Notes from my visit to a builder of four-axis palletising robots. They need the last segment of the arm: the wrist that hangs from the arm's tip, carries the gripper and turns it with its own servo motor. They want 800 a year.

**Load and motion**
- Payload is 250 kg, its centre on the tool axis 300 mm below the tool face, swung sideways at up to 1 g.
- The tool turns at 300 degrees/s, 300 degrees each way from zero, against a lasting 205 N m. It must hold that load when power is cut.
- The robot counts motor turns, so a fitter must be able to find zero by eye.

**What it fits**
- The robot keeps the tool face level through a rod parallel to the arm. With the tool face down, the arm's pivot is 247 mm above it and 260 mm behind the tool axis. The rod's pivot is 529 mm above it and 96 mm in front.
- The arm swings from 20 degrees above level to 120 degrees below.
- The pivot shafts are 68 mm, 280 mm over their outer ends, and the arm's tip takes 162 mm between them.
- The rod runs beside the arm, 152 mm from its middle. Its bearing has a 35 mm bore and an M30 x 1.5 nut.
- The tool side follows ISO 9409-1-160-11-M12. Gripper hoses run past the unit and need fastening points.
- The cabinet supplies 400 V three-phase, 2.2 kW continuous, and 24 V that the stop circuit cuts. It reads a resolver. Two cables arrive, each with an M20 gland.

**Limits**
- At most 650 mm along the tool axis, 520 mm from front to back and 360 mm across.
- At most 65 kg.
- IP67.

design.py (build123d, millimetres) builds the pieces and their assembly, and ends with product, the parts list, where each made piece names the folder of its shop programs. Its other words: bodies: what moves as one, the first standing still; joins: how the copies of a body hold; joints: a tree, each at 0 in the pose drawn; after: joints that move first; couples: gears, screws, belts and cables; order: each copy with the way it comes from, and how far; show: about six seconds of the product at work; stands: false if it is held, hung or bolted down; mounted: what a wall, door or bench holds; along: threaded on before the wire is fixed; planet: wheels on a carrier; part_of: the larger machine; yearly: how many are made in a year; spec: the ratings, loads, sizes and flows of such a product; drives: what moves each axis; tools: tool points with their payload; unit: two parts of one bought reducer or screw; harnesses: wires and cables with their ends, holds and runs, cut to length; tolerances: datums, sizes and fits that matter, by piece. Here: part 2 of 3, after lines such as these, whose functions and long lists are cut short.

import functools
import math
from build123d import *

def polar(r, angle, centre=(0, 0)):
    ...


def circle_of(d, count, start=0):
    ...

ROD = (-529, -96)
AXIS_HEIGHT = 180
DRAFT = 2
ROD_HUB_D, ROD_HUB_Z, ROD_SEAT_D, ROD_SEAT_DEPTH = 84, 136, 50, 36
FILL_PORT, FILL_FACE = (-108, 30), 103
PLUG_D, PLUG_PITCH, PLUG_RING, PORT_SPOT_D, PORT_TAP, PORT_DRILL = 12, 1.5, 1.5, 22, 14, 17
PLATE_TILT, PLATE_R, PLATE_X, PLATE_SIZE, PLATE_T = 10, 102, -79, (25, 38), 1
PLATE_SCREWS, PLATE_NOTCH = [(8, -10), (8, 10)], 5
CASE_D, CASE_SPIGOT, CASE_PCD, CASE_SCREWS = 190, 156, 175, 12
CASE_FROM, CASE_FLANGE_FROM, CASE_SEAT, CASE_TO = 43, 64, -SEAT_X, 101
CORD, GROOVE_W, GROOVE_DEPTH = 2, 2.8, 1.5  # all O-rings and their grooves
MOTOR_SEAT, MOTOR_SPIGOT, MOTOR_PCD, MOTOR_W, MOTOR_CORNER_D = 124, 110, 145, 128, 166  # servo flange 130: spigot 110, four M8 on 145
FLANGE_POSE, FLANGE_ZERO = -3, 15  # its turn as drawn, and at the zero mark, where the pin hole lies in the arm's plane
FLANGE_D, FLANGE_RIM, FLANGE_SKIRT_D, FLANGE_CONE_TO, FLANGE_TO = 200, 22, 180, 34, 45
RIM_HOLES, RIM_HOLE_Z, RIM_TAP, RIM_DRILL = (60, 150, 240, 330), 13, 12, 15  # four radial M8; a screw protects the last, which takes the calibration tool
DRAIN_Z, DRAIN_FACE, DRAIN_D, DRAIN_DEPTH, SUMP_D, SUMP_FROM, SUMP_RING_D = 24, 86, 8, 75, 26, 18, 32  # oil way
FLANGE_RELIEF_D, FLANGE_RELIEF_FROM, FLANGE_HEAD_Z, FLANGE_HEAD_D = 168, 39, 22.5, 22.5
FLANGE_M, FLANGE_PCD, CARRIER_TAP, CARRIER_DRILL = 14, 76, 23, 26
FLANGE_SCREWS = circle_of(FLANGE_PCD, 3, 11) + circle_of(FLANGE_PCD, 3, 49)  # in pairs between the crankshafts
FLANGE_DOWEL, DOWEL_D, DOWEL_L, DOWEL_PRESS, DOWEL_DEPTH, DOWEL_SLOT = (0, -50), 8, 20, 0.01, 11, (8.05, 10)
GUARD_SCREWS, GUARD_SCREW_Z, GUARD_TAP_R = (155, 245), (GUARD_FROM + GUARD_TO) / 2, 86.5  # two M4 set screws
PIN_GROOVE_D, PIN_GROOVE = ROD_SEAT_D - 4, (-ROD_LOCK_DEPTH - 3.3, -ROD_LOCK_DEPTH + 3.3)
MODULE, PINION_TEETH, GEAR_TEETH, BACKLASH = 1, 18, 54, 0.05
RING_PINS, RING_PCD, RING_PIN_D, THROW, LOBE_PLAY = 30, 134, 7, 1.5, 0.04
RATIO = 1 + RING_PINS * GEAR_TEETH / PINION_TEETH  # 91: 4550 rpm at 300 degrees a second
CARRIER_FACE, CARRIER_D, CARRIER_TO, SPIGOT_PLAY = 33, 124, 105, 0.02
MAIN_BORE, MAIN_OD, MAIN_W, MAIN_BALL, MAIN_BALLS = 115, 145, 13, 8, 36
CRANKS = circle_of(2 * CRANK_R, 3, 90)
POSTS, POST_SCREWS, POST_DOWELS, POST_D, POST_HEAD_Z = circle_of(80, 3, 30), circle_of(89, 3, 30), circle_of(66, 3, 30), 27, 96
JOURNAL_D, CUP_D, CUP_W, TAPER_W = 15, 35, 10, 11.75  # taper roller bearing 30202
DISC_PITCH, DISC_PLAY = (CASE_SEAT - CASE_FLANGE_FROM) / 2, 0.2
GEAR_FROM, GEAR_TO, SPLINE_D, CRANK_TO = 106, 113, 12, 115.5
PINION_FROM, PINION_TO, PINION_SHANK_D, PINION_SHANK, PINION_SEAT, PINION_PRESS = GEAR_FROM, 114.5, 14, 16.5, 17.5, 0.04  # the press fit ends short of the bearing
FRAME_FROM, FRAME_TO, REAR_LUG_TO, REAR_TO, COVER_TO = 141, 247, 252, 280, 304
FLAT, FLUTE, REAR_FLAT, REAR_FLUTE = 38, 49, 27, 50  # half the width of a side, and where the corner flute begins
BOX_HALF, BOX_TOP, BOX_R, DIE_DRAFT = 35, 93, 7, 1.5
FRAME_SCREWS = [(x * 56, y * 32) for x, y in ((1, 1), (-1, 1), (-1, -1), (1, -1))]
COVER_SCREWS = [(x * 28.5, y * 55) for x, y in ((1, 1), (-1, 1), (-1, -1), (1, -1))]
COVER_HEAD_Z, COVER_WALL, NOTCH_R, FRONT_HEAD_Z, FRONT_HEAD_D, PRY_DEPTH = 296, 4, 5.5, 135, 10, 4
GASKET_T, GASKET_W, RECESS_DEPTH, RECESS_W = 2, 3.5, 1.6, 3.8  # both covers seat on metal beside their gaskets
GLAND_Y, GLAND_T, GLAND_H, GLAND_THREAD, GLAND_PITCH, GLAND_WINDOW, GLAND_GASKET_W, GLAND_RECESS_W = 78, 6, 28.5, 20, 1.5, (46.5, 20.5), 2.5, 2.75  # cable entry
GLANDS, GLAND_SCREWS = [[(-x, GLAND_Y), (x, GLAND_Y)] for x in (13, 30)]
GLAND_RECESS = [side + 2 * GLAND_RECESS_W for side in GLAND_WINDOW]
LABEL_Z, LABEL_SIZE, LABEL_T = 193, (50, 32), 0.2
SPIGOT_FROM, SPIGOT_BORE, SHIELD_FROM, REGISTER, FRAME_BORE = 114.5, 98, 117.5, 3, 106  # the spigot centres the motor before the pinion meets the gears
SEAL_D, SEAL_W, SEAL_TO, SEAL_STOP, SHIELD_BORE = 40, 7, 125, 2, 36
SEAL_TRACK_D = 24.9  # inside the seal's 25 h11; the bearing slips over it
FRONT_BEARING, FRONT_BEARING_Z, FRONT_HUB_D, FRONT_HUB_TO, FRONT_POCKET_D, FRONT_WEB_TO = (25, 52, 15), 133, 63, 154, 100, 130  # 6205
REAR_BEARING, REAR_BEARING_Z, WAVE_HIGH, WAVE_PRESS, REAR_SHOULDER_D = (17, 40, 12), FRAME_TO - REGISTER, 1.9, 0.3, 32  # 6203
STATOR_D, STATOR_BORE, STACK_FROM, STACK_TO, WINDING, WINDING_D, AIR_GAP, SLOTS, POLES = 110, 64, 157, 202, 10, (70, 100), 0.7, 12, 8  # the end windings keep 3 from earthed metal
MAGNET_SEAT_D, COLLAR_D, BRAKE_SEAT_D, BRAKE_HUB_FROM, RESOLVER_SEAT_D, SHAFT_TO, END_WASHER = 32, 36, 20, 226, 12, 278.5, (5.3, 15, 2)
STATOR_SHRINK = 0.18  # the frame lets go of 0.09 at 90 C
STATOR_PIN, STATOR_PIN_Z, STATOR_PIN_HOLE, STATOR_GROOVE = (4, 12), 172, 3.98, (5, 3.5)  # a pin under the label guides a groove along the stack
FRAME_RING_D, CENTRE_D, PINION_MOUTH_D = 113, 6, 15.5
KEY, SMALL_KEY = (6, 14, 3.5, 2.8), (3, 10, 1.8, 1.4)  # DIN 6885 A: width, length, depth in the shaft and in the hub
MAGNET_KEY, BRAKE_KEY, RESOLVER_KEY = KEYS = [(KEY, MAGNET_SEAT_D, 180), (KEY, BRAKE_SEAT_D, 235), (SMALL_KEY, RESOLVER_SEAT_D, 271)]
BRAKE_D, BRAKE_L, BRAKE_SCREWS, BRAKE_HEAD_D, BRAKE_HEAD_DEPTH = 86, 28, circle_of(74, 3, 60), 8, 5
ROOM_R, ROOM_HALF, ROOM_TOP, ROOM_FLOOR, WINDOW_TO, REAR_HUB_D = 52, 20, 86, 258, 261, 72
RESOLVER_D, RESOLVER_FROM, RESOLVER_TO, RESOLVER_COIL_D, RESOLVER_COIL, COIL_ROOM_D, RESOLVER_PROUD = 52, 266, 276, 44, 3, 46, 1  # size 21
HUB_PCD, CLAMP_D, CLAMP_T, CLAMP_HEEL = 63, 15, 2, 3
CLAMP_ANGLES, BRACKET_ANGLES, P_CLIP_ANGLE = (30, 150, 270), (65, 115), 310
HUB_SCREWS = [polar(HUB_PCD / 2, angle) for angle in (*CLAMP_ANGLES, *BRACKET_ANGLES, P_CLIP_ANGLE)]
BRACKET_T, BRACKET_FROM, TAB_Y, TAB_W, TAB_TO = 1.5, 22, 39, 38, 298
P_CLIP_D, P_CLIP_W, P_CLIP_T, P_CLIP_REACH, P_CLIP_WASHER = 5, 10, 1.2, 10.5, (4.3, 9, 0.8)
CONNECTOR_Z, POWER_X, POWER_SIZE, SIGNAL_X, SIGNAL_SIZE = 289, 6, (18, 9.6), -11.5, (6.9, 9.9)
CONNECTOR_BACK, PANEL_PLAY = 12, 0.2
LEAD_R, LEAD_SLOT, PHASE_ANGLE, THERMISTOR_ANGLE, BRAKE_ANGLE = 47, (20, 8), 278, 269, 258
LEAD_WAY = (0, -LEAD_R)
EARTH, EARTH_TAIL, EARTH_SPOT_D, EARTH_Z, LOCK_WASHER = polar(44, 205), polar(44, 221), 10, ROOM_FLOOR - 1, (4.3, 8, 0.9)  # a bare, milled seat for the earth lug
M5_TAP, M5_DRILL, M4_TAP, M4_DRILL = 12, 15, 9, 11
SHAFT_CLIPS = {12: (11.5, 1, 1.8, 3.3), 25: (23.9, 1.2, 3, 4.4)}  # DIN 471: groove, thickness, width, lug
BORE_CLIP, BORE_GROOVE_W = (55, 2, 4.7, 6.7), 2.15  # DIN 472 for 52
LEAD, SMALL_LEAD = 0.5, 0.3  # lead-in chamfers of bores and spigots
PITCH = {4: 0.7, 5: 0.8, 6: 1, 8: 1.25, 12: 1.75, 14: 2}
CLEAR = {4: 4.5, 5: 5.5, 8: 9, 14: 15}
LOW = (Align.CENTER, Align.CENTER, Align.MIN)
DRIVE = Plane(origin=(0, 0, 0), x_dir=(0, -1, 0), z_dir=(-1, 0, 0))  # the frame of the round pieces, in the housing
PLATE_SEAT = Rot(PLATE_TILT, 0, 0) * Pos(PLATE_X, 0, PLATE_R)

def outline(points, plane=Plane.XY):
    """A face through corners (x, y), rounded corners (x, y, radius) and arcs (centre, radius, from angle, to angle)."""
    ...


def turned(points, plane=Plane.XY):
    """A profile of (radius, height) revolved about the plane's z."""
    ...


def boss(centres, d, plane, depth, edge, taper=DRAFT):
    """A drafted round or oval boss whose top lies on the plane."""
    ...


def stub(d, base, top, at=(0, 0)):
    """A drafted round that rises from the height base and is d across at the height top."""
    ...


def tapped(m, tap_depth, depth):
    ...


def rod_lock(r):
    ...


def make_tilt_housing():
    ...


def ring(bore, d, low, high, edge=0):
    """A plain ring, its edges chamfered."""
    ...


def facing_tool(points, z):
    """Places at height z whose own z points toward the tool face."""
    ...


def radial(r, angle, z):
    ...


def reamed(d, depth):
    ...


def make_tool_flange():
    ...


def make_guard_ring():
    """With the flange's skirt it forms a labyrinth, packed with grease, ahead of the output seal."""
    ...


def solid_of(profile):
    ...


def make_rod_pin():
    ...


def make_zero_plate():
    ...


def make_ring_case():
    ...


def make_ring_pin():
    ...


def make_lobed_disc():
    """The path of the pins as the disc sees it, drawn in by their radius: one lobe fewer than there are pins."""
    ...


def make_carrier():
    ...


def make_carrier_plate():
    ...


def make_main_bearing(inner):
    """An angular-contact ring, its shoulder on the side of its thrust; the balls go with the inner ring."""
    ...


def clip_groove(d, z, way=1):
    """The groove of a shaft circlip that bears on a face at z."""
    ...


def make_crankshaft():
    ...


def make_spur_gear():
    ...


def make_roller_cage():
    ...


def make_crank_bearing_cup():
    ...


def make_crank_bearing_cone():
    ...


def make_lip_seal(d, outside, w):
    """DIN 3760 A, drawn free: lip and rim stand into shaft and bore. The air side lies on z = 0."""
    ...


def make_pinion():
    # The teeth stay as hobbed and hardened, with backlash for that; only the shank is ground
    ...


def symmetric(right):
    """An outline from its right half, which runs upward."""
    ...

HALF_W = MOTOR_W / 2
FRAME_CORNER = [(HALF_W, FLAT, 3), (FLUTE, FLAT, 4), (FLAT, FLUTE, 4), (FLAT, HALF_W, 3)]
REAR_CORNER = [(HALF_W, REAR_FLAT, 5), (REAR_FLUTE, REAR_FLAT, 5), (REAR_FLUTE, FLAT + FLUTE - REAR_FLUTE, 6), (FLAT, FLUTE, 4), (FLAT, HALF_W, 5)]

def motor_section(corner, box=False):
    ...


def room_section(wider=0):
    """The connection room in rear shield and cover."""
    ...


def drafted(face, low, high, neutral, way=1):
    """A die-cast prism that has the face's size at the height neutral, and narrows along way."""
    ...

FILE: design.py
def front_shield_body(stock=0):
    """As cast, with stock on both faces of the flange and on the spigots."""
    spigot = MOTOR_SPIGOT / 2
    with BuildSketch(mode=Mode.PRIVATE) as square:
        Rectangle(MOTOR_W, MOTOR_W)
        Circle(MOTOR_CORNER_D / 2, mode=Mode.INTERSECT)
        fillet(square.vertices(), 4)
    hub, pocket, mouth = FRONT_HUB_D / 2, FRONT_POCKET_D / 2, FRONT_HUB_TO + 3
    lean = (mouth - FRONT_WEB_TO) * math.tan(math.radians(DRAFT))
    with BuildPart(mode=Mode.PRIVATE) as body:
        add(drafted(square.sketch.face(), MOTOR_SEAT - stock, FRAME_FROM + stock, FRAME_FROM, -1))
        if stock:
            add([stub(MOTOR_SPIGOT + 2 * stock, FRAME_FROM, end) for end in (SPIGOT_FROM - stock, FRAME_FROM + REGISTER + stock)])
        else:
            add(solid_of([(spigot - LEAD, SPIGOT_FROM), (spigot, SPIGOT_FROM + LEAD), (spigot, FRAME_FROM + REGISTER - LEAD), (spigot - LEAD, FRAME_FROM + REGISTER)]))
        add(stub(FRONT_HUB_D + 2, FRAME_FROM, FRONT_HUB_TO + stock))
        add(turned([(hub, mouth), (hub + lean, FRONT_WEB_TO, 4), (pocket - lean, FRONT_WEB_TO, 4), (pocket, mouth)]), mode=Mode.SUBTRACT)
    return body.part


FRONT_SEAT_R, BORE_CLIP_Z = FRONT_BEARING[1] / 2, FRONT_BEARING_Z + FRONT_BEARING[2]
SEAL_SEAT = [(SPIGOT_BORE / 2 + 1, SPIGOT_FROM), (SPIGOT_BORE / 2, SHIELD_FROM), (SEAL_D / 2 + LEAD, SHIELD_FROM), (SEAL_D / 2, SHIELD_FROM + LEAD), (SEAL_D / 2, SEAL_TO)]
FRONT_SEAT = [(FRONT_SEAT_R + LEAD, FRONT_HUB_TO), (FRONT_SEAT_R, FRONT_HUB_TO - LEAD), (FRONT_SEAT_R, FRONT_BEARING_Z), (FRONT_SEAT_R - 4, FRONT_BEARING_Z), (FRONT_SEAT_R - 4, SEAL_TO + SEAL_STOP),
              (SHIELD_BORE / 2, SEAL_TO + SEAL_STOP), (SHIELD_BORE / 2, SEAL_TO)]


def make_front_shield():
    with BuildPart() as shield:
        add(front_shield_body())
        add(solid_of(SEAL_SEAT + FRONT_SEAT[::-1]), mode=Mode.SUBTRACT)
        add(ring(0, BORE_CLIP[0], BORE_CLIP_Z, BORE_CLIP_Z + BORE_GROOVE_W), mode=Mode.SUBTRACT)
        with Locations((0, 0, FRAME_FROM)), PolarLocations(MOTOR_PCD / 2, 4, 45):
            Hole(CLEAR[8] / 2)
        with Locations(*facing_tool(FRAME_SCREWS, MOTOR_SEAT)):
            CounterBoreHole(CLEAR[5] / 2, FRONT_HEAD_D / 2, FRONT_HEAD_Z - MOTOR_SEAT)
        with Locations(*[(x + math.copysign(5, x), y, MOTOR_SEAT) for x, y in FRAME_SCREWS]):
            Box(10, FRONT_HEAD_D, PRY_DEPTH, align=LOW, mode=Mode.SUBTRACT)  # notches to lever the motor out of its spigot
    return shield.part


FRAME_INSIDE = [(STATOR_D / 2 + LEAD, FRAME_FROM), (STATOR_D / 2, FRAME_FROM + LEAD), (STATOR_D / 2, STACK_TO), (FRAME_BORE / 2, STACK_TO), (FRAME_BORE / 2, FRAME_TO - LEAD), (FRAME_BORE / 2 + LEAD, FRAME_TO)]


def make_motor_frame():
    with BuildPart() as frame:
        extrude(outline(motor_section(FRAME_CORNER), Plane.XY.offset(FRAME_FROM)), FRAME_TO - FRAME_FROM)
        add(solid_of(FRAME_INSIDE), mode=Mode.SUBTRACT)
        with Locations(*facing_tool(FRAME_SCREWS, FRAME_FROM), *[Pos(*p, FRAME_TO) for p in FRAME_SCREWS]):
            add(tapped(5, M5_TAP, M5_DRILL), mode=Mode.SUBTRACT)
        with Locations((0, 0, FRAME_FROM), (0, 0, FRAME_TO - GROOVE_DEPTH)):
            add(ring(FRAME_RING_D, FRAME_RING_D + 2 * GROOVE_W, 0, GROOVE_DEPTH), mode=Mode.SUBTRACT)
        with Locations(radial(HALF_W, 0, STATOR_PIN_Z)):
            Hole(STATOR_PIN_HOLE / 2, STATOR_PIN[1])
    return frame.part


def rear_shield_body(stock=0):
    """As cast, with stock on both end faces."""
    with BuildPart(mode=Mode.PRIVATE) as room:
        add(drafted(room_section(), ROOM_FLOOR, REAR_TO + stock, REAR_TO, -1))
        add(boss([(0, 0)], REAR_HUB_D, Plane.XY.offset(REAR_HUB_TO + stock), 22, 0), mode=Mode.SUBTRACT)
        fillet(room.edges().group_by(Axis.Z)[0], 2)
    with BuildPart(mode=Mode.PRIVATE) as body:
        add(drafted(outline(motor_section(REAR_CORNER, True)), REAR_LUG_TO, REAR_TO + stock, FRAME_TO))
        add(drafted(outline(motor_section(FRAME_CORNER, True)), FRAME_TO - stock, REAR_LUG_TO, FRAME_TO))
        add(room.part, mode=Mode.SUBTRACT)
    return body.part


WAVE_SEAT = REAR_BEARING_Z + REAR_BEARING[2] + WAVE_HIGH
REAR_HUB_TO, COIL_ROOM_Z = RESOLVER_TO - RESOLVER_PROUD, RESOLVER_FROM - RESOLVER_COIL - 1
REAR_SEAT_R, REAR_SPIGOT_R = REAR_BEARING[1] / 2, (FRAME_BORE - SPIGOT_PLAY) / 2
REAR_SPIGOT = [(REAR_SPIGOT_R - LEAD, REAR_BEARING_Z), (REAR_SPIGOT_R, REAR_BEARING_Z + LEAD), (REAR_SPIGOT_R, FRAME_TO)]
REAR_SEAT = [(REAR_SEAT_R + LEAD, REAR_BEARING_Z), (REAR_SEAT_R, REAR_BEARING_Z + LEAD), (REAR_SEAT_R, WAVE_SEAT), (REAR_SHOULDER_D / 2, WAVE_SEAT), (REAR_SHOULDER_D / 2, COIL_ROOM_Z)]
RESOLVER_SEAT = [(COIL_ROOM_D / 2, COIL_ROOM_Z), (COIL_ROOM_D / 2, RESOLVER_FROM), (RESOLVER_D / 2, RESOLVER_FROM), (RESOLVER_D / 2, REAR_HUB_TO - LEAD), (RESOLVER_D / 2 + LEAD, REAR_HUB_TO)]


def make_rear_shield():
    with BuildPart() as shield:
        add([rear_shield_body(), solid_of(REAR_SPIGOT)])
        add(solid_of(REAR_SEAT + RESOLVER_SEAT), mode=Mode.SUBTRACT)
        with BuildSketch(Plane.XY.offset(REAR_BEARING_Z)):
            with Locations((0, GLAND_Y)):
                SlotOverall(*GLAND_WINDOW)
            with Locations(LEAD_WAY):
                SlotOverall(*LEAD_SLOT)
            with Locations(*FRAME_SCREWS):
                Circle(CLEAR[5] / 2)
        extrude(amount=WINDOW_TO - REAR_BEARING_Z, mode=Mode.SUBTRACT)
        chamfer(shield.faces().sort_by(Axis.Z)[0].inner_wires().sort_by(Axis.Y)[0].edges(), LEAD)
        with BuildSketch(Plane.XY.offset(FRAME_TO)), Locations((0, GLAND_Y)):
            SlotOverall(*GLAND_RECESS)
        extrude(amount=RECESS_DEPTH, mode=Mode.SUBTRACT)
        extrude(Pos(0, 0, REAR_TO) * room_section(RECESS_W), RECESS_DEPTH, dir=(0, 0, -1), mode=Mode.SUBTRACT)
        with BuildSketch(Plane.XY.offset(EARTH_Z)):
            SlotCenterPoint((Vector(EARTH) + Vector(EARTH_TAIL)) / 2, EARTH, EARTH_SPOT_D)
        extrude(amount=WINDOW_TO - EARTH_Z, mode=Mode.SUBTRACT)
        with Locations(*[(*p, REAR_TO) for p in COVER_SCREWS]):
            add(tapped(5, M5_TAP, M5_DRILL), mode=Mode.SUBTRACT)
        with Locations(*facing_tool(BRAKE_SCREWS, REAR_BEARING_Z), *facing_tool(GLAND_SCREWS, FRAME_TO), *[Pos(*p, REAR_HUB_TO) for p in HUB_SCREWS], Pos(*EARTH, EARTH_Z)):
            add(tapped(4, M4_TAP, M4_DRILL), mode=Mode.SUBTRACT)
    return shield.part


def rear_cover_body(stock=0):
    """As cast, with stock on the sealing face."""
    with BuildPart(mode=Mode.PRIVATE) as room:
        add(drafted(room_section(), REAR_TO - stock, COVER_TO - COVER_WALL, REAR_TO))
        fillet(room.edges().group_by(Axis.Z)[-1], 3)
    with BuildPart(mode=Mode.PRIVATE) as body:
        add(drafted(outline(motor_section(REAR_CORNER, True)), REAR_TO - stock, COVER_TO, FRAME_TO))
        fillet(body.edges().group_by(Axis.Z)[-1], 3)
        add(room.part, mode=Mode.SUBTRACT)
        for x, y in COVER_SCREWS:
            inner, outer, lowest = x - math.copysign(NOTCH_R, x), math.copysign(FLAT + 10, x), y - NOTCH_R - 10 * (y < 0)
            notch = outline([(outer, lowest, 2), (outer, y + NOTCH_R, 2), (inner, y + NOTCH_R, 5), (inner, lowest, 5)])
            pocket = drafted(notch, COVER_HEAD_Z, COVER_TO + 1, COVER_HEAD_Z, -1)
            add(pocket.fillet(1.2, pocket.edges().group_by(Axis.Z)[0]), mode=Mode.SUBTRACT)
    return body.part


def make_rear_cover():
    with BuildPart() as cover:
        add(rear_cover_body())
        with Locations(*[(*p, COVER_HEAD_Z) for p in COVER_SCREWS]):
            Hole(CLEAR[5] / 2)
    return cover.part


def make_cover_gasket():
    with BuildPart() as gasket:
        with BuildSketch():
            add(room_section(GASKET_W))
            add(room_section(), mode=Mode.SUBTRACT)
        extrude(amount=GASKET_T)
    return gasket.part


def make_gland_cover():
    """Tapped M20 x 1.5 (EN 60423) for the glands of the power and the resolver cable. It stays on the cables, whose plugs pass the window behind it."""
    with BuildPart() as cover:
        extrude(outline(symmetric([(BOX_HALF, BOX_TOP - GLAND_H, 5), (BOX_HALF, BOX_TOP, BOX_R)])), GLAND_T)
        with Locations(*GLAND_SCREWS):
            Hole(CLEAR[4] / 2)
        with Locations(*GLANDS):
            Hole(GLAND_THREAD / 2)
    return cover.part


def make_gland_gasket():
    with BuildPart() as gasket:
        with BuildSketch(), Locations((0, GLAND_Y)):
            SlotOverall(*[side + 2 * GLAND_GASKET_W for side in GLAND_WINDOW])
            SlotOverall(*GLAND_WINDOW, mode=Mode.SUBTRACT)
        extrude(amount=GASKET_T)
    return gasket.part


def make_motor_label():
    with BuildPart() as label:
        with BuildSketch():
            RectangleRounded(*LABEL_SIZE, 3)
        extrude(amount=LABEL_T)
    return label.part


RESOLVER_HUB = (RESOLVER_FROM - RESOLVER_COIL, RESOLVER_TO + RESOLVER_COIL)
SHAFT_STEPS = {  # (diameter, from)
    "seal": (SEAL_TRACK_D, PINION_TO), "front bearing": (FRONT_BEARING[0] + 0.01, FRONT_BEARING_Z - 1), "front shoulder": (30, BORE_CLIP_Z), "collar": (COLLAR_D, STACK_FROM - 4),
    "magnets": (MAGNET_SEAT_D - 0.04, STACK_FROM), "neck": (24, STACK_TO + 1), "brake": (BRAKE_SEAT_D - 0.02, BRAKE_HUB_FROM), "rear bearing": (REAR_BEARING[0] + 0.01, REAR_BEARING_Z),
    "rear shoulder": (16, REAR_BEARING_Z + REAR_BEARING[2] + 1), "resolver": (RESOLVER_SEAT_D - 0.02, RESOLVER_HUB[0])}


def shaft_profile():
    """Each step is chamfered at the end over which parts go on."""
    points, steps = [], list(SHAFT_STEPS.values())
    for (before, _), (d, low), (_, high) in zip([(0, 0)] + steps, steps, steps[1:] + [(0, SHAFT_TO)]):
        r = d / 2
        points += [(max(r - LEAD, before / 2), low), (r, low + LEAD), (r, high)] if low < STACK_FROM else [(r, low), (r, high - SMALL_LEAD), (r - SMALL_LEAD, high)]
    return list(dict.fromkeys(points))


def key_floor(key, seat, z):
    return radial(seat / 2 - key[2], 90, z)


def hub_keyway(key, seat, z):
    """The keyway through a hub, 0.04 wider than its key."""
    with BuildPart(mode=Mode.PRIVATE) as keyway:
        with Locations((0, seat / 2, z)):
            Box(key[0] + 0.04, 2 * key[3], 50)
    return keyway.part


def centre_depth(d):
    return d / 2 / math.tan(math.radians(30))


def centre_hole(d):
    return turned([(0, 0), (0, -centre_depth(d)), (d / 2, 0)])


def make_rotor_shaft():
    with BuildPart() as shaft:
        add(solid_of(shaft_profile()))
        add(clip_groove(FRONT_BEARING[0], FRONT_BEARING_Z, -1), mode=Mode.SUBTRACT)
        with Locations(*facing_tool([(0, 0)], PINION_TO)):
            add([reamed(PINION_SHANK_D, PINION_SEAT), centre_hole(PINION_MOUTH_D)], mode=Mode.SUBTRACT)
        with Locations((0, 0, SHAFT_TO)):
            add([tapped(5, M5_TAP, M5_DRILL), centre_hole(CENTRE_D)], mode=Mode.SUBTRACT)
        for key, seat, z in KEYS:
            with BuildSketch(Plane(key_floor(key, seat, z))):
                SlotOverall(key[1], key[0])
            extrude(amount=key[0], mode=Mode.SUBTRACT)
    return shaft.part


def make_connector_bracket():
    """Its foot stands clear of the resolver; its tab carries both connectors."""
    bend = TAB_Y - BRACKET_T
    with BuildPart() as bracket:
        with BuildSketch():
            with Locations((0, BRACKET_FROM)):
                Rectangle(TAB_W, bend - BRACKET_FROM, align=(Align.CENTER, Align.MIN))
            Circle(RESOLVER_D / 2 + LEAD, mode=Mode.SUBTRACT)
            with Locations(*[polar(HUB_PCD / 2, angle) for angle in BRACKET_ANGLES]):
                Circle(CLEAR[4] / 2, mode=Mode.SUBTRACT)
        extrude(amount=BRACKET_T)
        centre, top = (bend, 2 * BRACKET_T), TAB_TO - REAR_HUB_TO
        extrude(outline([(centre, 2 * BRACKET_T, -90, 0), (TAB_Y + BRACKET_T, top), (TAB_Y, top), (centre, BRACKET_T, 0, -90)], Plane.YZ), TAB_W / 2, both=True)
        for x, (wide, high) in ((POWER_X, POWER_SIZE), (SIGNAL_X, SIGNAL_SIZE)):
            with Locations((x, TAB_Y, CONNECTOR_Z - REAR_HUB_TO)):
                Box(wide + PANEL_PLAY, 4 * BRACKET_T, high + PANEL_PLAY, mode=Mode.SUBTRACT)
    return bracket.part


def make_connector(size, rows, pitch):
    """A keyed panel receptacle, its mouth toward +y. Two sprung ears snap in behind the panel, whose near face is y = 0."""
    wide, high = size
    with BuildPart() as housing:
        with Locations((0, -2, 0)):
            Box(wide, 2 * CONNECTOR_BACK - 4, high)
        with Locations((0, -0.75, 0)):
            Box(wide + 2.4, 1.5, high)
        for side in (-1, 1):
            extrude(outline([(BRACKET_T + PANEL_PLAY, side * high / 2), (BRACKET_T + PANEL_PLAY, side * (high / 2 + 0.6)), (BRACKET_T + 3, side * high / 2)], Plane.YZ), 1.5, both=True)
            with Locations((0, 2, side * (high / 2 - 1))):
                Box(wide + 4, 10, 0.6, mode=Mode.SUBTRACT)
        with BuildSketch(Plane.XZ.offset(4 - CONNECTOR_BACK)):
            with GridLocations(pitch, pitch * 0.85, 2, rows):
                Rectangle(pitch * 0.65, pitch * 0.65)
        extrude(amount=7, mode=Mode.SUBTRACT)
    return housing.part


def slot_faces(play):
    """The winding slots of the stator."""
    with BuildSketch(Plane.XY.offset(STACK_FROM), mode=Mode.PRIVATE) as slots:
        with PolarLocations(0, SLOTS, 180 / SLOTS):
            add(outline([(35.5, play - 4.5), (48, play - 8), (48, 8 - play), (35.5, 4.5 - play)]))
    return slots.sketch


def make_stator_stack():
    with BuildPart() as stack:
        add(ring(STATOR_BORE, STATOR_D + STATOR_SHRINK, STACK_FROM, STACK_TO, LEAD))
        extrude(slot_faces(0), STACK_TO - STACK_FROM, mode=Mode.SUBTRACT)
        with Locations((0, 0, STACK_FROM)), PolarLocations(STATOR_BORE / 2, SLOTS, 180 / SLOTS):
            Box(8, 2.5, STACK_TO - STACK_FROM, align=LOW, mode=Mode.SUBTRACT)
        with Locations((STATOR_D / 2, 0, STACK_FROM)):
            Box(2 * STATOR_GROOVE[1], STATOR_GROOVE[0], STACK_TO - STACK_FROM, align=LOW, mode=Mode.SUBTRACT)  # punched with the laminations, behind a tooth
    return stack.part


def make_stator_winding():
    with BuildPart() as winding:
        add([ring(*WINDING_D, STACK_FROM - WINDING, STACK_FROM), ring(*WINDING_D, STACK_TO, STACK_TO + WINDING)])
        ends = winding.edges().filter_by(GeomType.CIRCLE).group_by(Axis.Z)
        fillet(ends[0] + ends[-1], 2.5)
        extrude(slot_faces(0.3), STACK_TO - STACK_FROM)
    return winding.part


def make_magnet_rotor():
    with BuildPart() as rotor:
        add(ring(MAGNET_SEAT_D, STATOR_BORE - 2 * AIR_GAP, STACK_FROM, STACK_TO, LEAD))
        with Locations((0, 0, STACK_FROM)), PolarLocations(STATOR_BORE / 2, POLES):
            Box(8, 3, STACK_TO - STACK_FROM, align=LOW, mode=Mode.SUBTRACT)
        add(hub_keyway(*MAGNET_KEY), mode=Mode.SUBTRACT)
    return rotor.part


BRAKE_FROM = REAR_BEARING_Z - BRAKE_L
BRAKE_DISC = (REAR_BEARING_Z - 8, REAR_BEARING_Z - 4)
ARMATURE_FROM, BRAKE_AIR = BRAKE_DISC[0] - 4, 0.15  # drawn released and still; without power the springs close this gap


def make_brake_body():
    # Magnet body, spacers and counter plate; coil and springs lie inside it
    with BuildPart() as body:
        add([ring(32, BRAKE_D, BRAKE_FROM, ARMATURE_FROM, LEAD), ring(32, BRAKE_D, BRAKE_DISC[1], REAR_BEARING_Z)])
        add(ring(0, 42, REAR_BEARING_Z - 0.5, REAR_BEARING_Z), mode=Mode.SUBTRACT)  # room for the rear bearing to float
        with Locations(*[(*p, BRAKE_FROM) for p in BRAKE_SCREWS]):
            Cylinder(4, BRAKE_L, align=LOW)
        with Locations(*facing_tool(BRAKE_SCREWS, BRAKE_FROM)):
            CounterBoreHole(CLEAR[4] / 2, BRAKE_HEAD_D / 2, BRAKE_HEAD_DEPTH)
        with Locations((*polar(LEAD_R - 2, BRAKE_ANGLE), BRAKE_FROM + 2)):
            Box(8, 9, 6, align=LOW)  # where the leads leave
    return body.part


def make_brake_armature():
    with BuildPart() as plate:
        add(ring(32, BRAKE_D - 1, ARMATURE_FROM, BRAKE_DISC[0]))
        with Locations(*[(*p, ARMATURE_FROM) for p in BRAKE_SCREWS]):
            Hole(4.1)
    return plate.part


def make_brake_disc():
    # Drawn as one; the disc floats on the splines of its hub
    with BuildPart() as disc:
        add([ring(BRAKE_SEAT_D, 30, BRAKE_HUB_FROM, REAR_BEARING_Z - 1, LEAD), ring(BRAKE_SEAT_D, 24, BRAKE_DISC[1], REAR_BEARING_Z), ring(28, 60, BRAKE_DISC[0] + BRAKE_AIR, BRAKE_DISC[1] - BRAKE_AIR)])
        add(hub_keyway(*BRAKE_KEY), mode=Mode.SUBTRACT)
    return disc.part


def make_resolver_stator():
    with BuildPart() as stator:
        add([ring(31, RESOLVER_D - SPIGOT_PLAY, RESOLVER_FROM, RESOLVER_TO, 0.3), ring(33, RESOLVER_COIL_D, *RESOLVER_HUB, 1)])
    return stator.part


def make_resolver_rotor():
    with BuildPart() as rotor:
        add([ring(RESOLVER_SEAT_D, 22, *RESOLVER_HUB, 0.2), ring(20, 30.4, RESOLVER_FROM, RESOLVER_TO)])
        add(hub_keyway(*RESOLVER_KEY), mode=Mode.SUBTRACT)
    return rotor.part


# ---------------------------------------------------------------- standard parts
def make_ring(bore, d, high, edge=0):
    """Washers, sealing rings and the rings of ball bearings."""
    with BuildPart() as part:
        add(ring(bore, d, 0, high, edge))
    return part.part


def make_lock_washer():
    bore, d, thick = LOCK_WASHER
    with BuildPart() as washer:
        add(ring(bore, d, 0, thick))
        with Locations((0, 0, thick / 2)), PolarLocations(d / 2, 11):
            Box(d / 4, 0.3, 2 * thick, rotation=(40, 0, 0), mode=Mode.SUBTRACT)
    return washer.part


def make_resolver_clamp():
    """Its heel, toward +x, stands on the hub; the screw draws its toe down on the resolver's rim."""
    with BuildPart() as clamp:
        add(ring(CLEAR[4], CLAMP_D, 0, RESOLVER_PROUD + CLAMP_T))
        with Locations((CLAMP_HEEL, 0)):
            Box(CLAMP_D, CLAMP_D, RESOLVER_PROUD, align=(Align.MAX, Align.CENTER, Align.MIN), mode=Mode.SUBTRACT)
    return clamp.part


def make_p_clip():
    """Drawn closed, with its screw on the z axis and its loop toward +x."""
    r = P_CLIP_D / 2 + P_CLIP_T
    with BuildPart() as clip:
        with BuildSketch(Plane.XZ):
            Rectangle(P_CLIP_REACH, 2 * P_CLIP_T, align=(Align.MIN, Align.MIN))
            with Locations((P_CLIP_REACH, r)):
                Circle(r)
                Circle(P_CLIP_D / 2, mode=Mode.SUBTRACT)
        extrude(amount=P_CLIP_W / 2, both=True)
        Cylinder(P_CLIP_W / 2, 2 * P_CLIP_T, align=LOW)
        Hole(CLEAR[4] / 2)
    return clip.part


def make_ball_bearing(size, inner):
    bore, d, w = size
    land = bore + 0.32 * (d - bore)
    return make_ring(bore, land, w, 0.6) if inner else make_ring(land + 0.1, d, w, 0.6)


def with_socket(profile, flats, depth):
    """A turned screw or plug with a hexagon socket in its top."""
    with BuildPart() as screw:
        add(solid_of(profile))
        with BuildSketch(Plane.XY.offset(profile[-1][1])):
            RegularPolygon(flats / 2, 6, major_radius=False)
        extrude(amount=-depth, mode=Mode.SUBTRACT)
    return screw.part


def make_cap_screw(m, length):
    head, flats = {4: (7, 3), 5: (8.5, 4), 8: (13, 6), 14: (21, 12)}[m]
    return with_socket([(m / 2 - 0.5, -length), (m / 2, 0.5 - length), (m / 2, 0), (head / 2, 0), (head / 2, 0.9 * m), (head / 2 - 0.09 * m, m)], flats, 0.55 * m)


def make_button_screw(m, length):
    head = [(r * m, z * m) for r, z in ((0.5, 0), (0.95, 0), (0.95, 0.085), (0.86, 0.22), (0.4, 0.55))]
    return with_socket([(m / 2 - 0.5, -length), (m / 2, 0.5 - length), *head], (m + 1) / 2, 0.32 * m)


def make_flanged_screw(m, length):
    head = [(r * m, z * m) for r, z in ((0.5, 0), (1.11, 0), (1.11, 0.16), (0.85, 0.19), (0.68, 0.4), (0.42, 0.55))]
    return with_socket([(m / 2 - 0.5, -length), (m / 2, 0.5 - length), *head], m / 2 + 1, 0.32 * m)


def make_set_screw(m, length):
    return with_socket([(m / 2 - 0.5, -length), (m / 2, 0.5 - length), (m / 2, 0)], m / 2, 0.6 * m)


def make_plug(d, length, collar, flats):
    neck = d / 2 - 1.2
    return with_socket([(d / 2 - 1, -length), (d / 2, 1 - length), (d / 2, -2.25), (neck, -2.25), (neck, 0), (collar / 2, 0), (collar / 2, 2.5), (collar / 2 - 0.5, 3)], flats, 7)


def make_blanking_plug():
    r = GLAND_THREAD / 2
    return with_socket([(r - 1, -GLAND_T), (r, 1 - GLAND_T), (r, 0), (r + 2, 0), (r + 2, 2.5), (r + 1.5, 3)], 8, 5)


def make_dowel(d, length):
    with BuildPart() as dowel:
        Cylinder(d / 2, length, align=LOW)
        chamfer(dowel.edges().filter_by(GeomType.CIRCLE), d / 10)
    return dowel.part


def make_key(wide, long):
    with BuildPart() as key:
        with BuildSketch():
            SlotOverall(long, wide)
        extrude(amount=wide)
        chamfer(key.edges().group_by(Axis.Z)[0] + key.edges().group_by(Axis.Z)[-1], wide / 20)
    return key.part


def make_o_ring(bore):
    with BuildPart() as cord:
        Torus((bore + CORD) / 2, CORD / 2)
    return cord.part


def make_circlip(groove, thick, wide, lug, way=1):
    """way 1 sits on a shaft, -1 in a bore."""
    r = groove / 2
    with BuildPart() as clip:
        add(ring(*sorted((groove, groove + 2 * way * lug)), 0, thick))
        with Locations((0, -r)):
            Box(3 * lug, 3 * lug, 3 * thick, mode=Mode.INTERSECT)
        add(ring(*sorted((groove, groove + 2 * way * wide)), 0, thick))
        with Locations((0, -r)):
            Box(lug, 3 * lug, 3 * thick, mode=Mode.SUBTRACT)
        with Locations(*[(x, -math.sqrt((r + way * lug / 2) ** 2 - lug**2)) for x in (-lug, lug)]):
            Hole(lug / 5)
    return clip.part


def make_wave_washer():
    thick = 0.5
    wave = (WAVE_HIGH + WAVE_PRESS - thick) / 2
    rims = [Edge.make_spline([(*polar(d / 2, a), wave + wave * math.cos(math.radians(3 * a))) for a in range(0, 360, 10)], periodic=True) for d in (33.2, 39.6)]
    with BuildPart() as washer:
        extrude(Face.make_surface_from_curves(*rims), thick, dir=(0, 0, 1))
    return washer.part


# ---------------------------------------------------------------- places
HOUSING = Pos(0, 0, AXIS_HEIGHT)
FIXED = HOUSING * DRIVE.location
OUTPUT = FIXED * Rot(0, 0, FLANGE_POSE)
CRANK_POSE = -RING_PINS * FLANGE_POSE
CRANK_AT = [OUTPUT * Pos(*p) * Rot(0, 0, CRANK_POSE) for p in CRANKS]
DISC_AT = [OUTPUT * Pos(*polar(THROW, CRANK_POSE + 180 * k), CASE_FLANGE_FROM + (k + 0.5) * DISC_PITCH) * Rot(0, 180 * k, 0) for k in (0, 1)]
FLIP = Rot(180, 0, 0)
MAIN_AT = [Pos(0, 0, CASE_FLANGE_FROM - MAIN_W), Pos(0, 0, CASE_SEAT + MAIN_W) * FLIP]
TAPER_AT = [Pos(0, 0, CASE_FLANGE_FROM - TAPER_W), Pos(0, 0, CASE_SEAT + TAPER_W) * FLIP]
PORT_AT = [HOUSING * Pos(*FILL_PORT, FILL_FACE), OUTPUT * radial(DRAIN_FACE, 90, DRAIN_Z)]
GUARD_SCREW_AT = [FIXED * radial((CASE_SPIGOT - SPIGOT_PLAY) / 2 + 8, a, GUARD_SCREW_Z) for a in GUARD_SCREWS]
MOTOR_SCREWS, WASHER_T = circle_of(MOTOR_PCD, 4, 45), 1.6
GLAND_FROM = FRAME_TO - GLAND_T
RIM_SCREW_AT = OUTPUT * radial(FLANGE_D / 2, RIM_HOLES[-1], RIM_HOLE_Z)
CLAMP_AT, BRACKET_AT, (P_CLIP_AT,) = [[FIXED * Rot(0, 0, angle) * Pos(HUB_PCD / 2, 0, REAR_HUB_TO) for angle in angles] for angles in (CLAMP_ANGLES, BRACKET_ANGLES, [P_CLIP_ANGLE])]
SQUEEZE = (GASKET_T - RECESS_DEPTH) / 2

if __name__ == "__main__":
    ring_pin, disc, crank, gear, cage = make_ring_pin(), make_lobed_disc(), make_crankshaft(), make_spur_gear(), make_roller_cage()
    main_outer, main_inner, cup, cone = make_main_bearing(False), make_main_bearing(True), make_crank_bearing_cup(), make_crank_bearing_cone()
    small_clip, post_dowel, washer = make_circlip(*SHAFT_CLIPS[12]), make_dowel(6, 16), make_ring(8.4, 16, WASHER_T)
    plug, plug_ring, plate_screw = make_plug(PLUG_D, 12, 17, 6), make_ring(12.2, 16, PLUG_RING), make_button_screw(4, 6)
    screw = functools.cache(make_cap_screw)
    assembly = Compound(children=[
        HOUSING * make_tilt_housing(),  # Tilt housing-1
        HOUSING * Pos(*ROD, -ROD_HUB_Z) * FLIP * make_rod_pin(),  # Rod pin-1
        HOUSING * rod_lock(PIN_GROOVE_D / 2 + 12) * make_set_screw(6, 12),  # Pin screw with thread lock-1
        HOUSING * PLATE_SEAT * make_zero_plate(),  # Zero plate-1
        *[HOUSING * PLATE_SEAT * Pos(*p, PLATE_T) * plate_screw for p in PLATE_SCREWS],  # Plate screw with thread lock
        *[at * plug_ring for at in PORT_AT],  # Sealing ring
        PORT_AT[0] * Pos(0, 0, PLUG_RING) * plug,  # Fill plug-1
        PORT_AT[1] * Pos(0, 0, PLUG_RING) * plug,  # Drain plug-1
        FIXED * make_ring_case(),  # Reducer ring case-1
        *[FIXED * Pos(*p, CASE_FLANGE_FROM + DISC_PLAY) * ring_pin for p in circle_of(RING_PCD, RING_PINS)],  # Ring pin
        *[at * disc for at in DISC_AT],  # Lobed disc
        OUTPUT * make_carrier(),  # Reducer carrier-1
        OUTPUT * make_carrier_plate(),  # Carrier plate-1
        *[OUTPUT * Pos(*p, POST_HEAD_Z) * screw(8, 20) for p in POST_SCREWS],  # Carrier screw
        *[OUTPUT * Pos(*p, CASE_SEAT - 8) * post_dowel for p in POST_DOWELS],  # Carrier dowel
        *[FIXED * at * main_outer for at in MAIN_AT],  # Main bearing outer ring
        *[OUTPUT * at * main_inner for at in MAIN_AT],  # Main bearing inner ring
        *[at * crank for at in CRANK_AT],  # Crankshaft
        *[at * Pos(0, 0, GEAR_FROM) * gear for at in CRANK_AT],  # Spur gear
        *[at * Pos(0, 0, GEAR_TO) * small_clip for at in CRANK_AT],  # Gear circlip
        *[at * Pos(x, 0, CASE_FLANGE_FROM + z) * cage for at in CRANK_AT for x, z in ((THROW, 0), (-THROW, DISC_PITCH))],  # Needle bearing
        *[at * end * cup for at in CRANK_AT for end in TAPER_AT],  # Crank bearing cup
        *[at * end * cone for at in CRANK_AT for end in TAPER_AT],  # Crank bearing cone
        FIXED * Pos(0, 0, CASE_FROM + LEAD) * make_lip_seal(CARRIER_D - SPIGOT_PLAY, MAIN_OD, SEAL_W),  # Output seal-1
        FIXED * Pos(0, 0, CASE_SEAT + GROOVE_DEPTH / 2) * make_o_ring(CASE_SPIGOT),  # Reducer O-ring-1
        *[FIXED * at * screw(8, 40) for at in facing_tool(circle_of(CASE_PCD, CASE_SCREWS), CASE_FLANGE_FROM)],  # Reducer screw
        FIXED * make_guard_ring(),  # Guard ring-1
        *[at * make_set_screw(4, 8) for at in GUARD_SCREW_AT],  # Guard screw with thread lock
        OUTPUT * make_tool_flange(),  # Tool flange-1
        OUTPUT * Pos(*FLANGE_DOWEL, CARRIER_FACE - DOWEL_L / 2) * make_dowel(DOWEL_D, DOWEL_L),  # Flange dowel-1
        OUTPUT * Pos(0, 0, CARRIER_FACE - GROOVE_DEPTH / 2) * make_o_ring(SUMP_RING_D),  # Flange O-ring-1
        *[OUTPUT * at * screw(FLANGE_M, 30) for at in facing_tool(FLANGE_SCREWS, FLANGE_HEAD_Z)],  # Flange screw with thread lock
        RIM_SCREW_AT * make_flanged_screw(8, 10),  # Rim screw with thread lock-1
        FIXED * make_front_shield(),  # Motor front shield-1
        FIXED * make_motor_frame(),  # Motor frame-1
        FIXED * make_rear_shield(),  # Motor rear shield-1
        FIXED * make_rear_cover(),  # Motor rear cover-1
        FIXED * Pos(0, 0, REAR_TO - RECESS_DEPTH - SQUEEZE) * make_cover_gasket(),  # Cover gasket-1
        FIXED * Pos(0, 0, GLAND_FROM) * make_gland_cover(),  # Gland cover-1
        FIXED * Pos(0, 0, FRAME_TO - SQUEEZE) * make_gland_gasket(),  # Gland gasket-1

        *[FIXED * at * make_blanking_plug() for at in facing_tool(GLANDS, GLAND_FROM)],  # Blanking plug
        FIXED * radial(HALF_W, 0, LABEL_Z) * make_motor_label(),  # Motor label-1
        *[FIXED * at * screw(5, 16) for at in facing_tool(FRAME_SCREWS, FRONT_HEAD_Z) + [Pos(*p, REAR_LUG_TO) for p in FRAME_SCREWS]],  # Shield screw with thread lock
        *[FIXED * Pos(*p, COVER_HEAD_Z) * screw(5, 25) for p in COVER_SCREWS],  # Cover screw
        *[FIXED * at * screw(4, 12) for at in facing_tool(GLAND_SCREWS, GLAND_FROM)],  # Gland screw with thread lock
        FIXED * Pos(0, 0, MOTOR_SEAT - GROOVE_DEPTH / 2) * make_o_ring(MOTOR_SPIGOT),  # Motor O-ring-1
        *[FIXED * Pos(*p, FRAME_FROM) * washer for p in MOTOR_SCREWS],  # Motor washer
        *[FIXED * Pos(*p, FRAME_FROM + WASHER_T) * screw(8, 30) for p in MOTOR_SCREWS],  # Motor screw
        FIXED * make_stator_stack(),  # Motor stator-1
        FIXED * make_stator_winding(),  # Stator winding-1
        FIXED * radial(HALF_W - STATOR_PIN[1], 0, STATOR_PIN_Z) * make_dowel(*STATOR_PIN),  # Stator pin-1
        *[FIXED * Pos(0, 0, z) * make_o_ring(FRAME_RING_D) for z in (FRAME_FROM + GROOVE_DEPTH / 2, FRAME_TO - GROOVE_DEPTH / 2)],  # Frame O-ring
        FIXED * make_magnet_rotor(),  # Motor rotor-1
        FIXED * make_rotor_shaft(),  # Rotor shaft-1
        FIXED * key_floor(*MAGNET_KEY) * make_key(*KEY[:2]),  # Magnet key-1
        FIXED * Rot(0, 0, RATIO * FLANGE_POSE + 180 / PINION_TEETH) * make_pinion(),  # Pinion-1
        FIXED * Pos(0, 0, SEAL_TO) * FLIP * make_lip_seal(FRONT_BEARING[0], SEAL_D, SEAL_W),  # Shaft seal-1
        FIXED * Pos(0, 0, FRONT_BEARING_Z) * make_ball_bearing(FRONT_BEARING, False),  # Front bearing outer ring-1
        FIXED * Pos(0, 0, FRONT_BEARING_Z) * make_ball_bearing(FRONT_BEARING, True),  # Front bearing inner ring-1
        FIXED * Pos(0, 0, FRONT_BEARING_Z + FRONT_BEARING[2]) * make_circlip(*BORE_CLIP, -1),  # Bore circlip-1
        FIXED * Pos(0, 0, FRONT_BEARING_Z) * FLIP * make_circlip(*SHAFT_CLIPS[25]),  # Shaft circlip-1
        FIXED * Pos(0, 0, REAR_BEARING_Z) * make_ball_bearing(REAR_BEARING, False),  # Rear bearing outer ring-1
        FIXED * Pos(0, 0, REAR_BEARING_Z) * make_ball_bearing(REAR_BEARING, True),  # Rear bearing inner ring-1
        FIXED * Pos(0, 0, WAVE_SEAT - WAVE_HIGH - WAVE_PRESS / 2) * make_wave_washer(),  # Wave washer-1
        FIXED * make_brake_body(),  # Brake body-1
        FIXED * make_brake_armature(),  # Brake armature-1
        FIXED * make_brake_disc(),  # Brake disc-1
        FIXED * key_floor(*BRAKE_KEY) * make_key(*KEY[:2]),  # Brake key-1
        *[FIXED * at * screw(4, 30) for at in facing_tool(BRAKE_SCREWS, BRAKE_FROM + BRAKE_HEAD_DEPTH)],  # Brake screw with thread lock
        FIXED * make_resolver_stator(),  # Resolver stator-1
        FIXED * make_resolver_rotor(),  # Resolver rotor-1
        FIXED * key_floor(*RESOLVER_KEY) * make_key(*SMALL_KEY[:2]),  # Resolver key-1
        FIXED * Pos(0, 0, RESOLVER_HUB[1]) * make_ring(*END_WASHER),  # Resolver washer-1
        FIXED * Pos(0, 0, RESOLVER_HUB[1] + END_WASHER[2]) * make_button_screw(5, 10),  # Resolver screw with thread lock-1
        *[at * make_resolver_clamp() for at in CLAMP_AT],  # Resolver clamp
        *[at * Pos(0, 0, RESOLVER_PROUD + CLAMP_T) * screw(4, 10) for at in CLAMP_AT],  # Clamp screw with thread lock
        FIXED * Pos(0, 0, REAR_HUB_TO) * make_connector_bracket(),  # Connector bracket-1
        *[at * Pos(0, 0, BRACKET_T) * screw(4, 8) for at in BRACKET_AT],  # Bracket screw with thread lock
        P_CLIP_AT * make_p_clip(),  # Lead clip-1
        P_CLIP_AT * Pos(0, 0, 2 * P_CLIP_T) * make_ring(*P_CLIP_WASHER),  # Clip washer-1
        P_CLIP_AT * Pos(0, 0, 2 * P_CLIP_T + P_CLIP_WASHER[2]) * screw(4, 10),  # Clip screw with thread lock-1
        FIXED * Pos(*EARTH, EARTH_Z) * make_lock_washer(),  # Earth washer-1
        FIXED * Pos(*EARTH, EARTH_Z + LOCK_WASHER[2]) * screw(4, 8),  # Earth screw-1
        FIXED * Pos(POWER_X, TAB_Y, CONNECTOR_Z) * Rot(0, 90, 0) * make_connector(POWER_SIZE[::-1], 4, 4.2),  # Power connector-1
        FIXED * Pos(SIGNAL_X, TAB_Y, CONNECTOR_Z) * make_connector(SIGNAL_SIZE, 3, 3),  # Signal connector-1
    ])


# ---------------------------------------------------------------- product
def point(x, y, z):
    """A point of the round pieces' frame, in the product."""
    return [round(v, 2) for v in (FIXED * Pos(x, y, z)).position]


def way(x, y, z):
    return [-z, -x, y]


def copies(name, last, first=1):
    return [f"{name}-{k}" for k in range(first, last + 1)]


def made(name, material, finish):
    return {name: {"folder": name.lower().replace(" ", "_"), "material": material, "finish": finish}}


def part_of(unit, material, finish, grams, **more):
    return {"bought": unit, "material": material, "finish": finish, "grams": grams, **more}


def thread(male, d, pitch, p, start, end):
    return {"male": male, "d": d, "pitch": pitch, "from": [*p, start], "to": [*p, end]}


def fit(x, y, z, size="H7", **more):
    return {"at": [x, y, z], "size": size, **more}


def shaft_fit(seat, size, **more):
    d, low = SHAFT_STEPS[seat]
    return fit(d / 2, 0, low + 5, size, **more)


def put(names, side=None, travel=60):
    step = {"put": [names] if isinstance(names, str) else names}
    return {**step, "from": list(side), "travel": travel} if side else step


WHITE = "#d6d6d0 paint"  # on bought pieces only what shows is painted, after assembly
REDUCER = "cycloidal reducer RV type, size 40, 91 to 1, 412 N m, with main bearings for 1666 N m"
SERVO = "frameless servo motor 110 x 45, 5.5 N m, 16 N m peak, 4550 rpm, 400 V 4.5 A, with thermistor, stack and rotor with keyways"
BRAKE = "spring-applied brake 10 N m, 24 V 18 W, bore 20, 86 x 28"
RESOLVER = "frameless resolver size 21, one speed, 7 V 4 kHz, bore 12 with keyway"
FRONT_BALL_BEARING = "deep groove ball bearing 6205-2RZ C3, 25 x 52 x 15, sealed, greased for life"
REAR_BALL_BEARING = "deep groove ball bearing 6203-2RZ C3, 17 x 40 x 12, sealed, greased for life"
STEEL, HARD, SPRING = "alloy steel 42CrMo4", "bearing steel 100Cr6", "spring steel"
TOOL_SIDE, MOTOR_SIDE, UP, DOWN = [1, 0, 0], [-1, 0, 0], [0, 0, 1], [0, 0, -1]
CRANK_BODIES = {f"crank {k}": [f"Crankshaft-{k}", f"Spur gear-{k}", f"Gear circlip-{k}", *copies("Needle bearing", 2 * k, 2 * k - 1), *copies("Crank bearing cone", 2 * k, 2 * k - 1)] for k in (1, 2, 3)}
CARRIER_PARTS = ["Reducer carrier-1", "Carrier plate-1", *copies("Carrier screw", 3), *copies("Carrier dowel", 3), *copies("Main bearing inner ring", 2), *copies("Crank bearing cup", 6)]
REDUCER_PARTS = ["Reducer ring case-1", *copies("Ring pin", RING_PINS), *copies("Main bearing outer ring", 2), "Output seal-1", *copies("Lobed disc", 2), *CARRIER_PARTS, *sum(CRANK_BODIES.values(), [])]
PHASE_LEADS = [("U", 1, "black"), ("V", 3, "brown"), ("W", 4, "grey")]
RESOLVER_LEADS = {"EXC+": "white", "EXC-": "green", "COS+": "red", "COS-": "black", "SIN+": "yellow", "SIN-": "blue"}
# Balls and rollers go round with their inner rings
MOVING = {
    "flange": ["Tool flange-1", "Flange dowel-1", "Flange O-ring-1", *copies("Flange screw with thread lock", 6), "Rim screw with thread lock-1", "Drain plug-1", "Sealing ring-2", *CARRIER_PARTS],
    "rotor": ["Rotor shaft-1", "Motor rotor-1", "Pinion-1", "Front bearing inner ring-1", "Rear bearing inner ring-1", "Shaft circlip-1", "Brake disc-1", "Brake key-1", "Resolver rotor-1",
              "Magnet key-1", "Resolver key-1", "Resolver washer-1", "Resolver screw with thread lock-1"],
    **CRANK_BODIES,
    "disc 1": ["Lobed disc-1"],
    "disc 2": ["Lobed disc-2"],
}
ORDER = [
    put("Tilt housing-1"),
    put("Rod pin-1", DOWN),
    put("Pin screw with thread lock-1", Plane(rod_lock(0)).z_dir, 40),
    put("Reducer O-ring-1", TOOL_SIDE),
    put(REDUCER_PARTS, TOOL_SIDE, 90),
    put(copies("Reducer screw", CASE_SCREWS), TOOL_SIDE, 80),
    put("Guard ring-1", TOOL_SIDE),
    *[put(name, Plane(at).z_dir, 25) for name, at in zip(copies("Guard screw with thread lock", 2), GUARD_SCREW_AT)],
    put("Flange dowel-1", TOOL_SIDE),
    {"group": "tool flange", "steps": [put("Tool flange-1"), put("Flange O-ring-1", MOTOR_SIDE)]},
    put("@tool flange", TOOL_SIDE),
    put(copies("Flange screw with thread lock", 6), TOOL_SIDE),  # the faces of flange and carrier are degreased first
    put("Rim screw with thread lock-1", Plane(RIM_SCREW_AT).z_dir),
    {"group": "stator", "steps": [
        put("Motor frame-1"),
        put("Stator pin-1", [0, -1, 0]),
        put(["Motor stator-1", "Stator winding-1"], TOOL_SIDE, 90),
        put("Motor label-1", [0, -1, 0]),
        put("Frame O-ring-1", TOOL_SIDE),
        put("Frame O-ring-2", MOTOR_SIDE)]},
    {"group": "front end", "steps": [
        put("Motor front shield-1"),
        put(["Front bearing outer ring-1", "Front bearing inner ring-1"], MOTOR_SIDE),
        put("Bore circlip-1", MOTOR_SIDE)]},
    # The brake goes over its key in the open. A sleeve presses each bearing on by its inner ring.
    {"group": "motor", "steps": [
        put("Rotor shaft-1"),
        put("Pinion-1", TOOL_SIDE),
        put(["Magnet key-1", "Brake key-1", "Resolver key-1"], UP),
        put("Motor rotor-1", MOTOR_SIDE, 140),
        put(["Brake body-1", "Brake armature-1", "Brake disc-1"], MOTOR_SIDE, 80),
        put(["Rear bearing outer ring-1", "Rear bearing inner ring-1"], MOTOR_SIDE),
        put("Wave washer-1", MOTOR_SIDE),
        put("Motor rear shield-1", MOTOR_SIDE),
        put(copies("Brake screw with thread lock", 3), TOOL_SIDE, 160),
        put("@stator", TOOL_SIDE, 160),  # all leads are first threaded through the shield's slot, and drawn up as the frame slides on
        put(copies("Shield screw with thread lock", 8, 5), MOTOR_SIDE),
        put("@front end", TOOL_SIDE),
        put(copies("Shield screw with thread lock", 4), TOOL_SIDE),
        put("Shaft circlip-1", TOOL_SIDE),
        put("Shaft seal-1", TOOL_SIDE),
        put(["Resolver stator-1", "Resolver rotor-1"], MOTOR_SIDE),
        put("Resolver washer-1", MOTOR_SIDE),
        put("Resolver screw with thread lock-1", MOTOR_SIDE),
        put(copies("Resolver clamp", 3), MOTOR_SIDE),
        # Phasing: with the brake released and direct current from U to V, the resolver's stator is turned until it reads zero, then clamped.
        put(copies("Clamp screw with thread lock", 3), MOTOR_SIDE),
        put("Earth washer-1", MOTOR_SIDE),
        put("Earth screw-1", MOTOR_SIDE),  # through the lug of the earth lead
        put("Lead clip-1", MOTOR_SIDE),
        put("Clip washer-1", MOTOR_SIDE),
        put("Clip screw with thread lock-1", MOTOR_SIDE),
        put("Connector bracket-1", MOTOR_SIDE),
        put(copies("Bracket screw with thread lock", 2), MOTOR_SIDE),
        {"put": ["Power connector-1", "Signal connector-1"], "path": [[0, 0, -12], [-40, 0, 0]]},
        put("Gland gasket-1", TOOL_SIDE),
        put("Gland cover-1", TOOL_SIDE),
        put(copies("Gland screw with thread lock", 2), TOOL_SIDE),
        put(copies("Blanking plug", 2), TOOL_SIDE),
        put("Cover gasket-1", MOTOR_SIDE),
        put("Motor rear cover-1", MOTOR_SIDE),
        put(copies("Cover screw", 4), MOTOR_SIDE)]},
    put("Motor O-ring-1", MOTOR_SIDE, 480),
    put("@motor", MOTOR_SIDE, 500),
    put(copies("Motor washer", 4), MOTOR_SIDE, 460),
    put(copies("Motor screw", 4), MOTOR_SIDE, 490),
    # With the flange down, about 0.25 litre of oil is pumped in at the drain port until it runs out of the open fill port, which vents the gear; it is no piece
    put("Sealing ring-1", UP),
    put("Fill plug-1", UP),
    put("Sealing ring-2", Plane(PORT_AT[1]).z_dir),  # the unit is laid with this port up before the hose comes off
    put("Drain plug-1", Plane(PORT_AT[1]).z_dir),
    put("Zero plate-1", Plane(PLATE_SEAT).z_dir),
    put(copies("Plate screw with thread lock", 2), Plane(PLATE_SEAT).z_dir),
]


def connector_end(copy, kind, x, row):
    return {"on": "Connector bracket-1", "drawn": copy, "by": kind, "at": point(x, TAB_Y - CONNECTOR_BACK, CONNECTOR_Z), "out": DOWN, "row": row, "fitted_in_place": True}


def lead_end(copy, angle, z, pitch):
    return {"on": copy, "by": "lead", "at": point(*polar(LEAD_R, angle), z), "out": MOTOR_SIDE, "row": way(*polar(1, angle + 90), 0), "pitch": pitch}


product = {
    "name": "Tilt housing (wrist with axis 6) of a four-axis palletizing robot arm",
    "yearly": 800,
    "part_of": "four-axis palletizing robot",
    "stands": False,
    "mounted": ["Tilt housing-1"],  # it hangs flange down on the arm's pivot shafts, and the rod on its pin keeps it level
    "pieces": {
        **made("Tilt housing", "ductile iron", WHITE),
        **made("Rod pin", STEEL, "blackened steel"),
        **made("Tool flange", "steel C45", "blackened steel"),
        **made("Guard ring", "structural steel S355", WHITE),
        **made("Zero plate", "stainless steel 304", "stainless steel"),
        **made("Motor front shield", "aluminium A356", WHITE),
        **made("Motor frame", "aluminium 6063-T6", WHITE),
        **made("Motor rear shield", "aluminium A356", WHITE),
        **made("Motor rear cover", "aluminium A356", WHITE),
        **made("Gland cover", "aluminium 5052-H32", WHITE),
        **made("Cover gasket", "rubber NBR", "light grey rubber"),
        **made("Gland gasket", "rubber NBR", "light grey rubber"),
        **made("Motor label", "PET", "white plastic"),
        **made("Rotor shaft", STEEL, "ground steel"),
        **made("Pinion", "case-hardening steel 16MnCr5", "ground steel"),
        **made("Connector bracket", "stainless steel 304", "stainless steel"),
        "Reducer ring case": part_of(REDUCER, STEEL, WHITE, 3060),
        "Ring pin": part_of(REDUCER, HARD, "ground steel", 7.2),
        "Lobed disc": part_of(REDUCER, HARD, "ground steel", 715),
        "Reducer carrier": part_of(REDUCER, STEEL, "steel", 2560, threads=[*[thread(False, FLANGE_M, PITCH[FLANGE_M], p, CARRIER_FACE, CARRIER_FACE + CARRIER_TAP) for p in FLANGE_SCREWS],
                                                                         *[thread(False, 8, PITCH[8], p, CASE_SEAT, CASE_SEAT - 15) for p in POST_SCREWS]]),
        "Carrier plate": part_of(REDUCER, STEEL, "steel", 970),
        "Carrier screw": part_of(REDUCER, STEEL, "blackened steel", 15, threads=[thread(True, 8, PITCH[8], (0, 0), 0, -20)]),
        "Carrier dowel": part_of(REDUCER, HARD, "ground steel", 3.5),
        "Main bearing outer ring": part_of(REDUCER, HARD, "ground steel", 185),
        "Main bearing inner ring": part_of(REDUCER, HARD, "ground steel", 240),
        "Crankshaft": part_of(REDUCER, "case-hardening steel 16MnCr5", "ground steel", 120),
        "Spur gear": part_of(REDUCER, "case-hardening steel 16MnCr5", "ground steel", 119),
        "Gear circlip": part_of(REDUCER, SPRING, "blackened steel", 0.6),
        "Needle bearing": part_of(REDUCER, HARD, "ground steel", 16),
        "Crank bearing cup": part_of(REDUCER, HARD, "ground steel", 22),
        "Crank bearing cone": part_of(REDUCER, HARD, "ground steel", 28),
        "Output seal": part_of(REDUCER, "rubber FKM", "brown rubber", 35),
        "Motor stator": part_of(SERVO, "laminated silicon steel", "steel", 1500),
        "Stator winding": part_of(SERVO, "copper, potted", "copper", 850),
        "Motor rotor": part_of(SERVO, "steel ring with neodymium magnets", "nickel", 760),
        "Brake body": part_of(BRAKE, "mild steel S235", "zinc steel", 750),
        "Brake armature": part_of(BRAKE, "mild steel S235", "grey steel", 148),
        "Brake disc": part_of(BRAKE, "steel hub, disc with linings", "black linings", 85),
        "Resolver stator": part_of(RESOLVER, "laminated silicon steel and copper", "steel", 130),
        "Resolver rotor": part_of(RESOLVER, "laminated silicon steel and copper", "steel", 58),
        "Front bearing outer ring": part_of(FRONT_BALL_BEARING, HARD, "ground steel", 90),
        "Front bearing inner ring": part_of(FRONT_BALL_BEARING, HARD, "ground steel", 40),
        "Rear bearing outer ring": part_of(REAR_BALL_BEARING, HARD, "ground steel", 46),
        "Rear bearing inner ring": part_of(REAR_BALL_BEARING, HARD, "ground steel", 19),
        "Shaft seal": part_of("rotary shaft seal 25 x 40 x 7, type A, fkm", "rubber FKM", "brown rubber", 12),
        "Bore circlip": part_of("bore circlip DIN 472 52 x 2, groove 55 x 2.15", SPRING, "blackened steel", 9, flexible=True),
        "Shaft circlip": part_of("shaft circlip DIN 471 25 x 1.2, groove 23.9 x 1.3", SPRING, "blackened steel", 2, flexible=True),
        "Resolver washer": part_of("thick washer DIN 7349 M5, 5.3 x 15 x 2", "mild steel S235", "zinc steel", 2.4),
        "Wave washer": part_of("wave spring washer for bearing 6203, 39.6 x 33.2 x 0.5, 3.5 high when free, 70 N", SPRING, "bright steel", 1.4, flexible=True),
        **{name: part_of("parallel key DIN6885 A 6 x 6 x 14, steel C45", "steel C45", "bright steel", 3.6) for name in ("Magnet key", "Brake key")},
        "Resolver key": part_of("parallel key DIN6885 A 3 x 3 x 10, steel C45", "steel C45", "bright steel", 0.66),
        "Resolver clamp": part_of("synchro clamp for M4, 15 x 3, step 1", "stainless steel 303", "stainless steel", 2.9),
        "Lead clip": part_of("P-clip 5 mm, 10 wide, M4, heat-stabilised nylon, 125 C", "PA6", "black plastic", 0.6, flexible=True),
        **{name: part_of("screw plug DIN908 M12x1.5, steel, hexagon socket 6", "mild steel S235", finish, 13.4, threads=[thread(True, PLUG_D, PLUG_PITCH, (0, 0), -2.25, -12)])
           for name, finish in (("Fill plug", WHITE), ("Drain plug", "zinc steel"))},
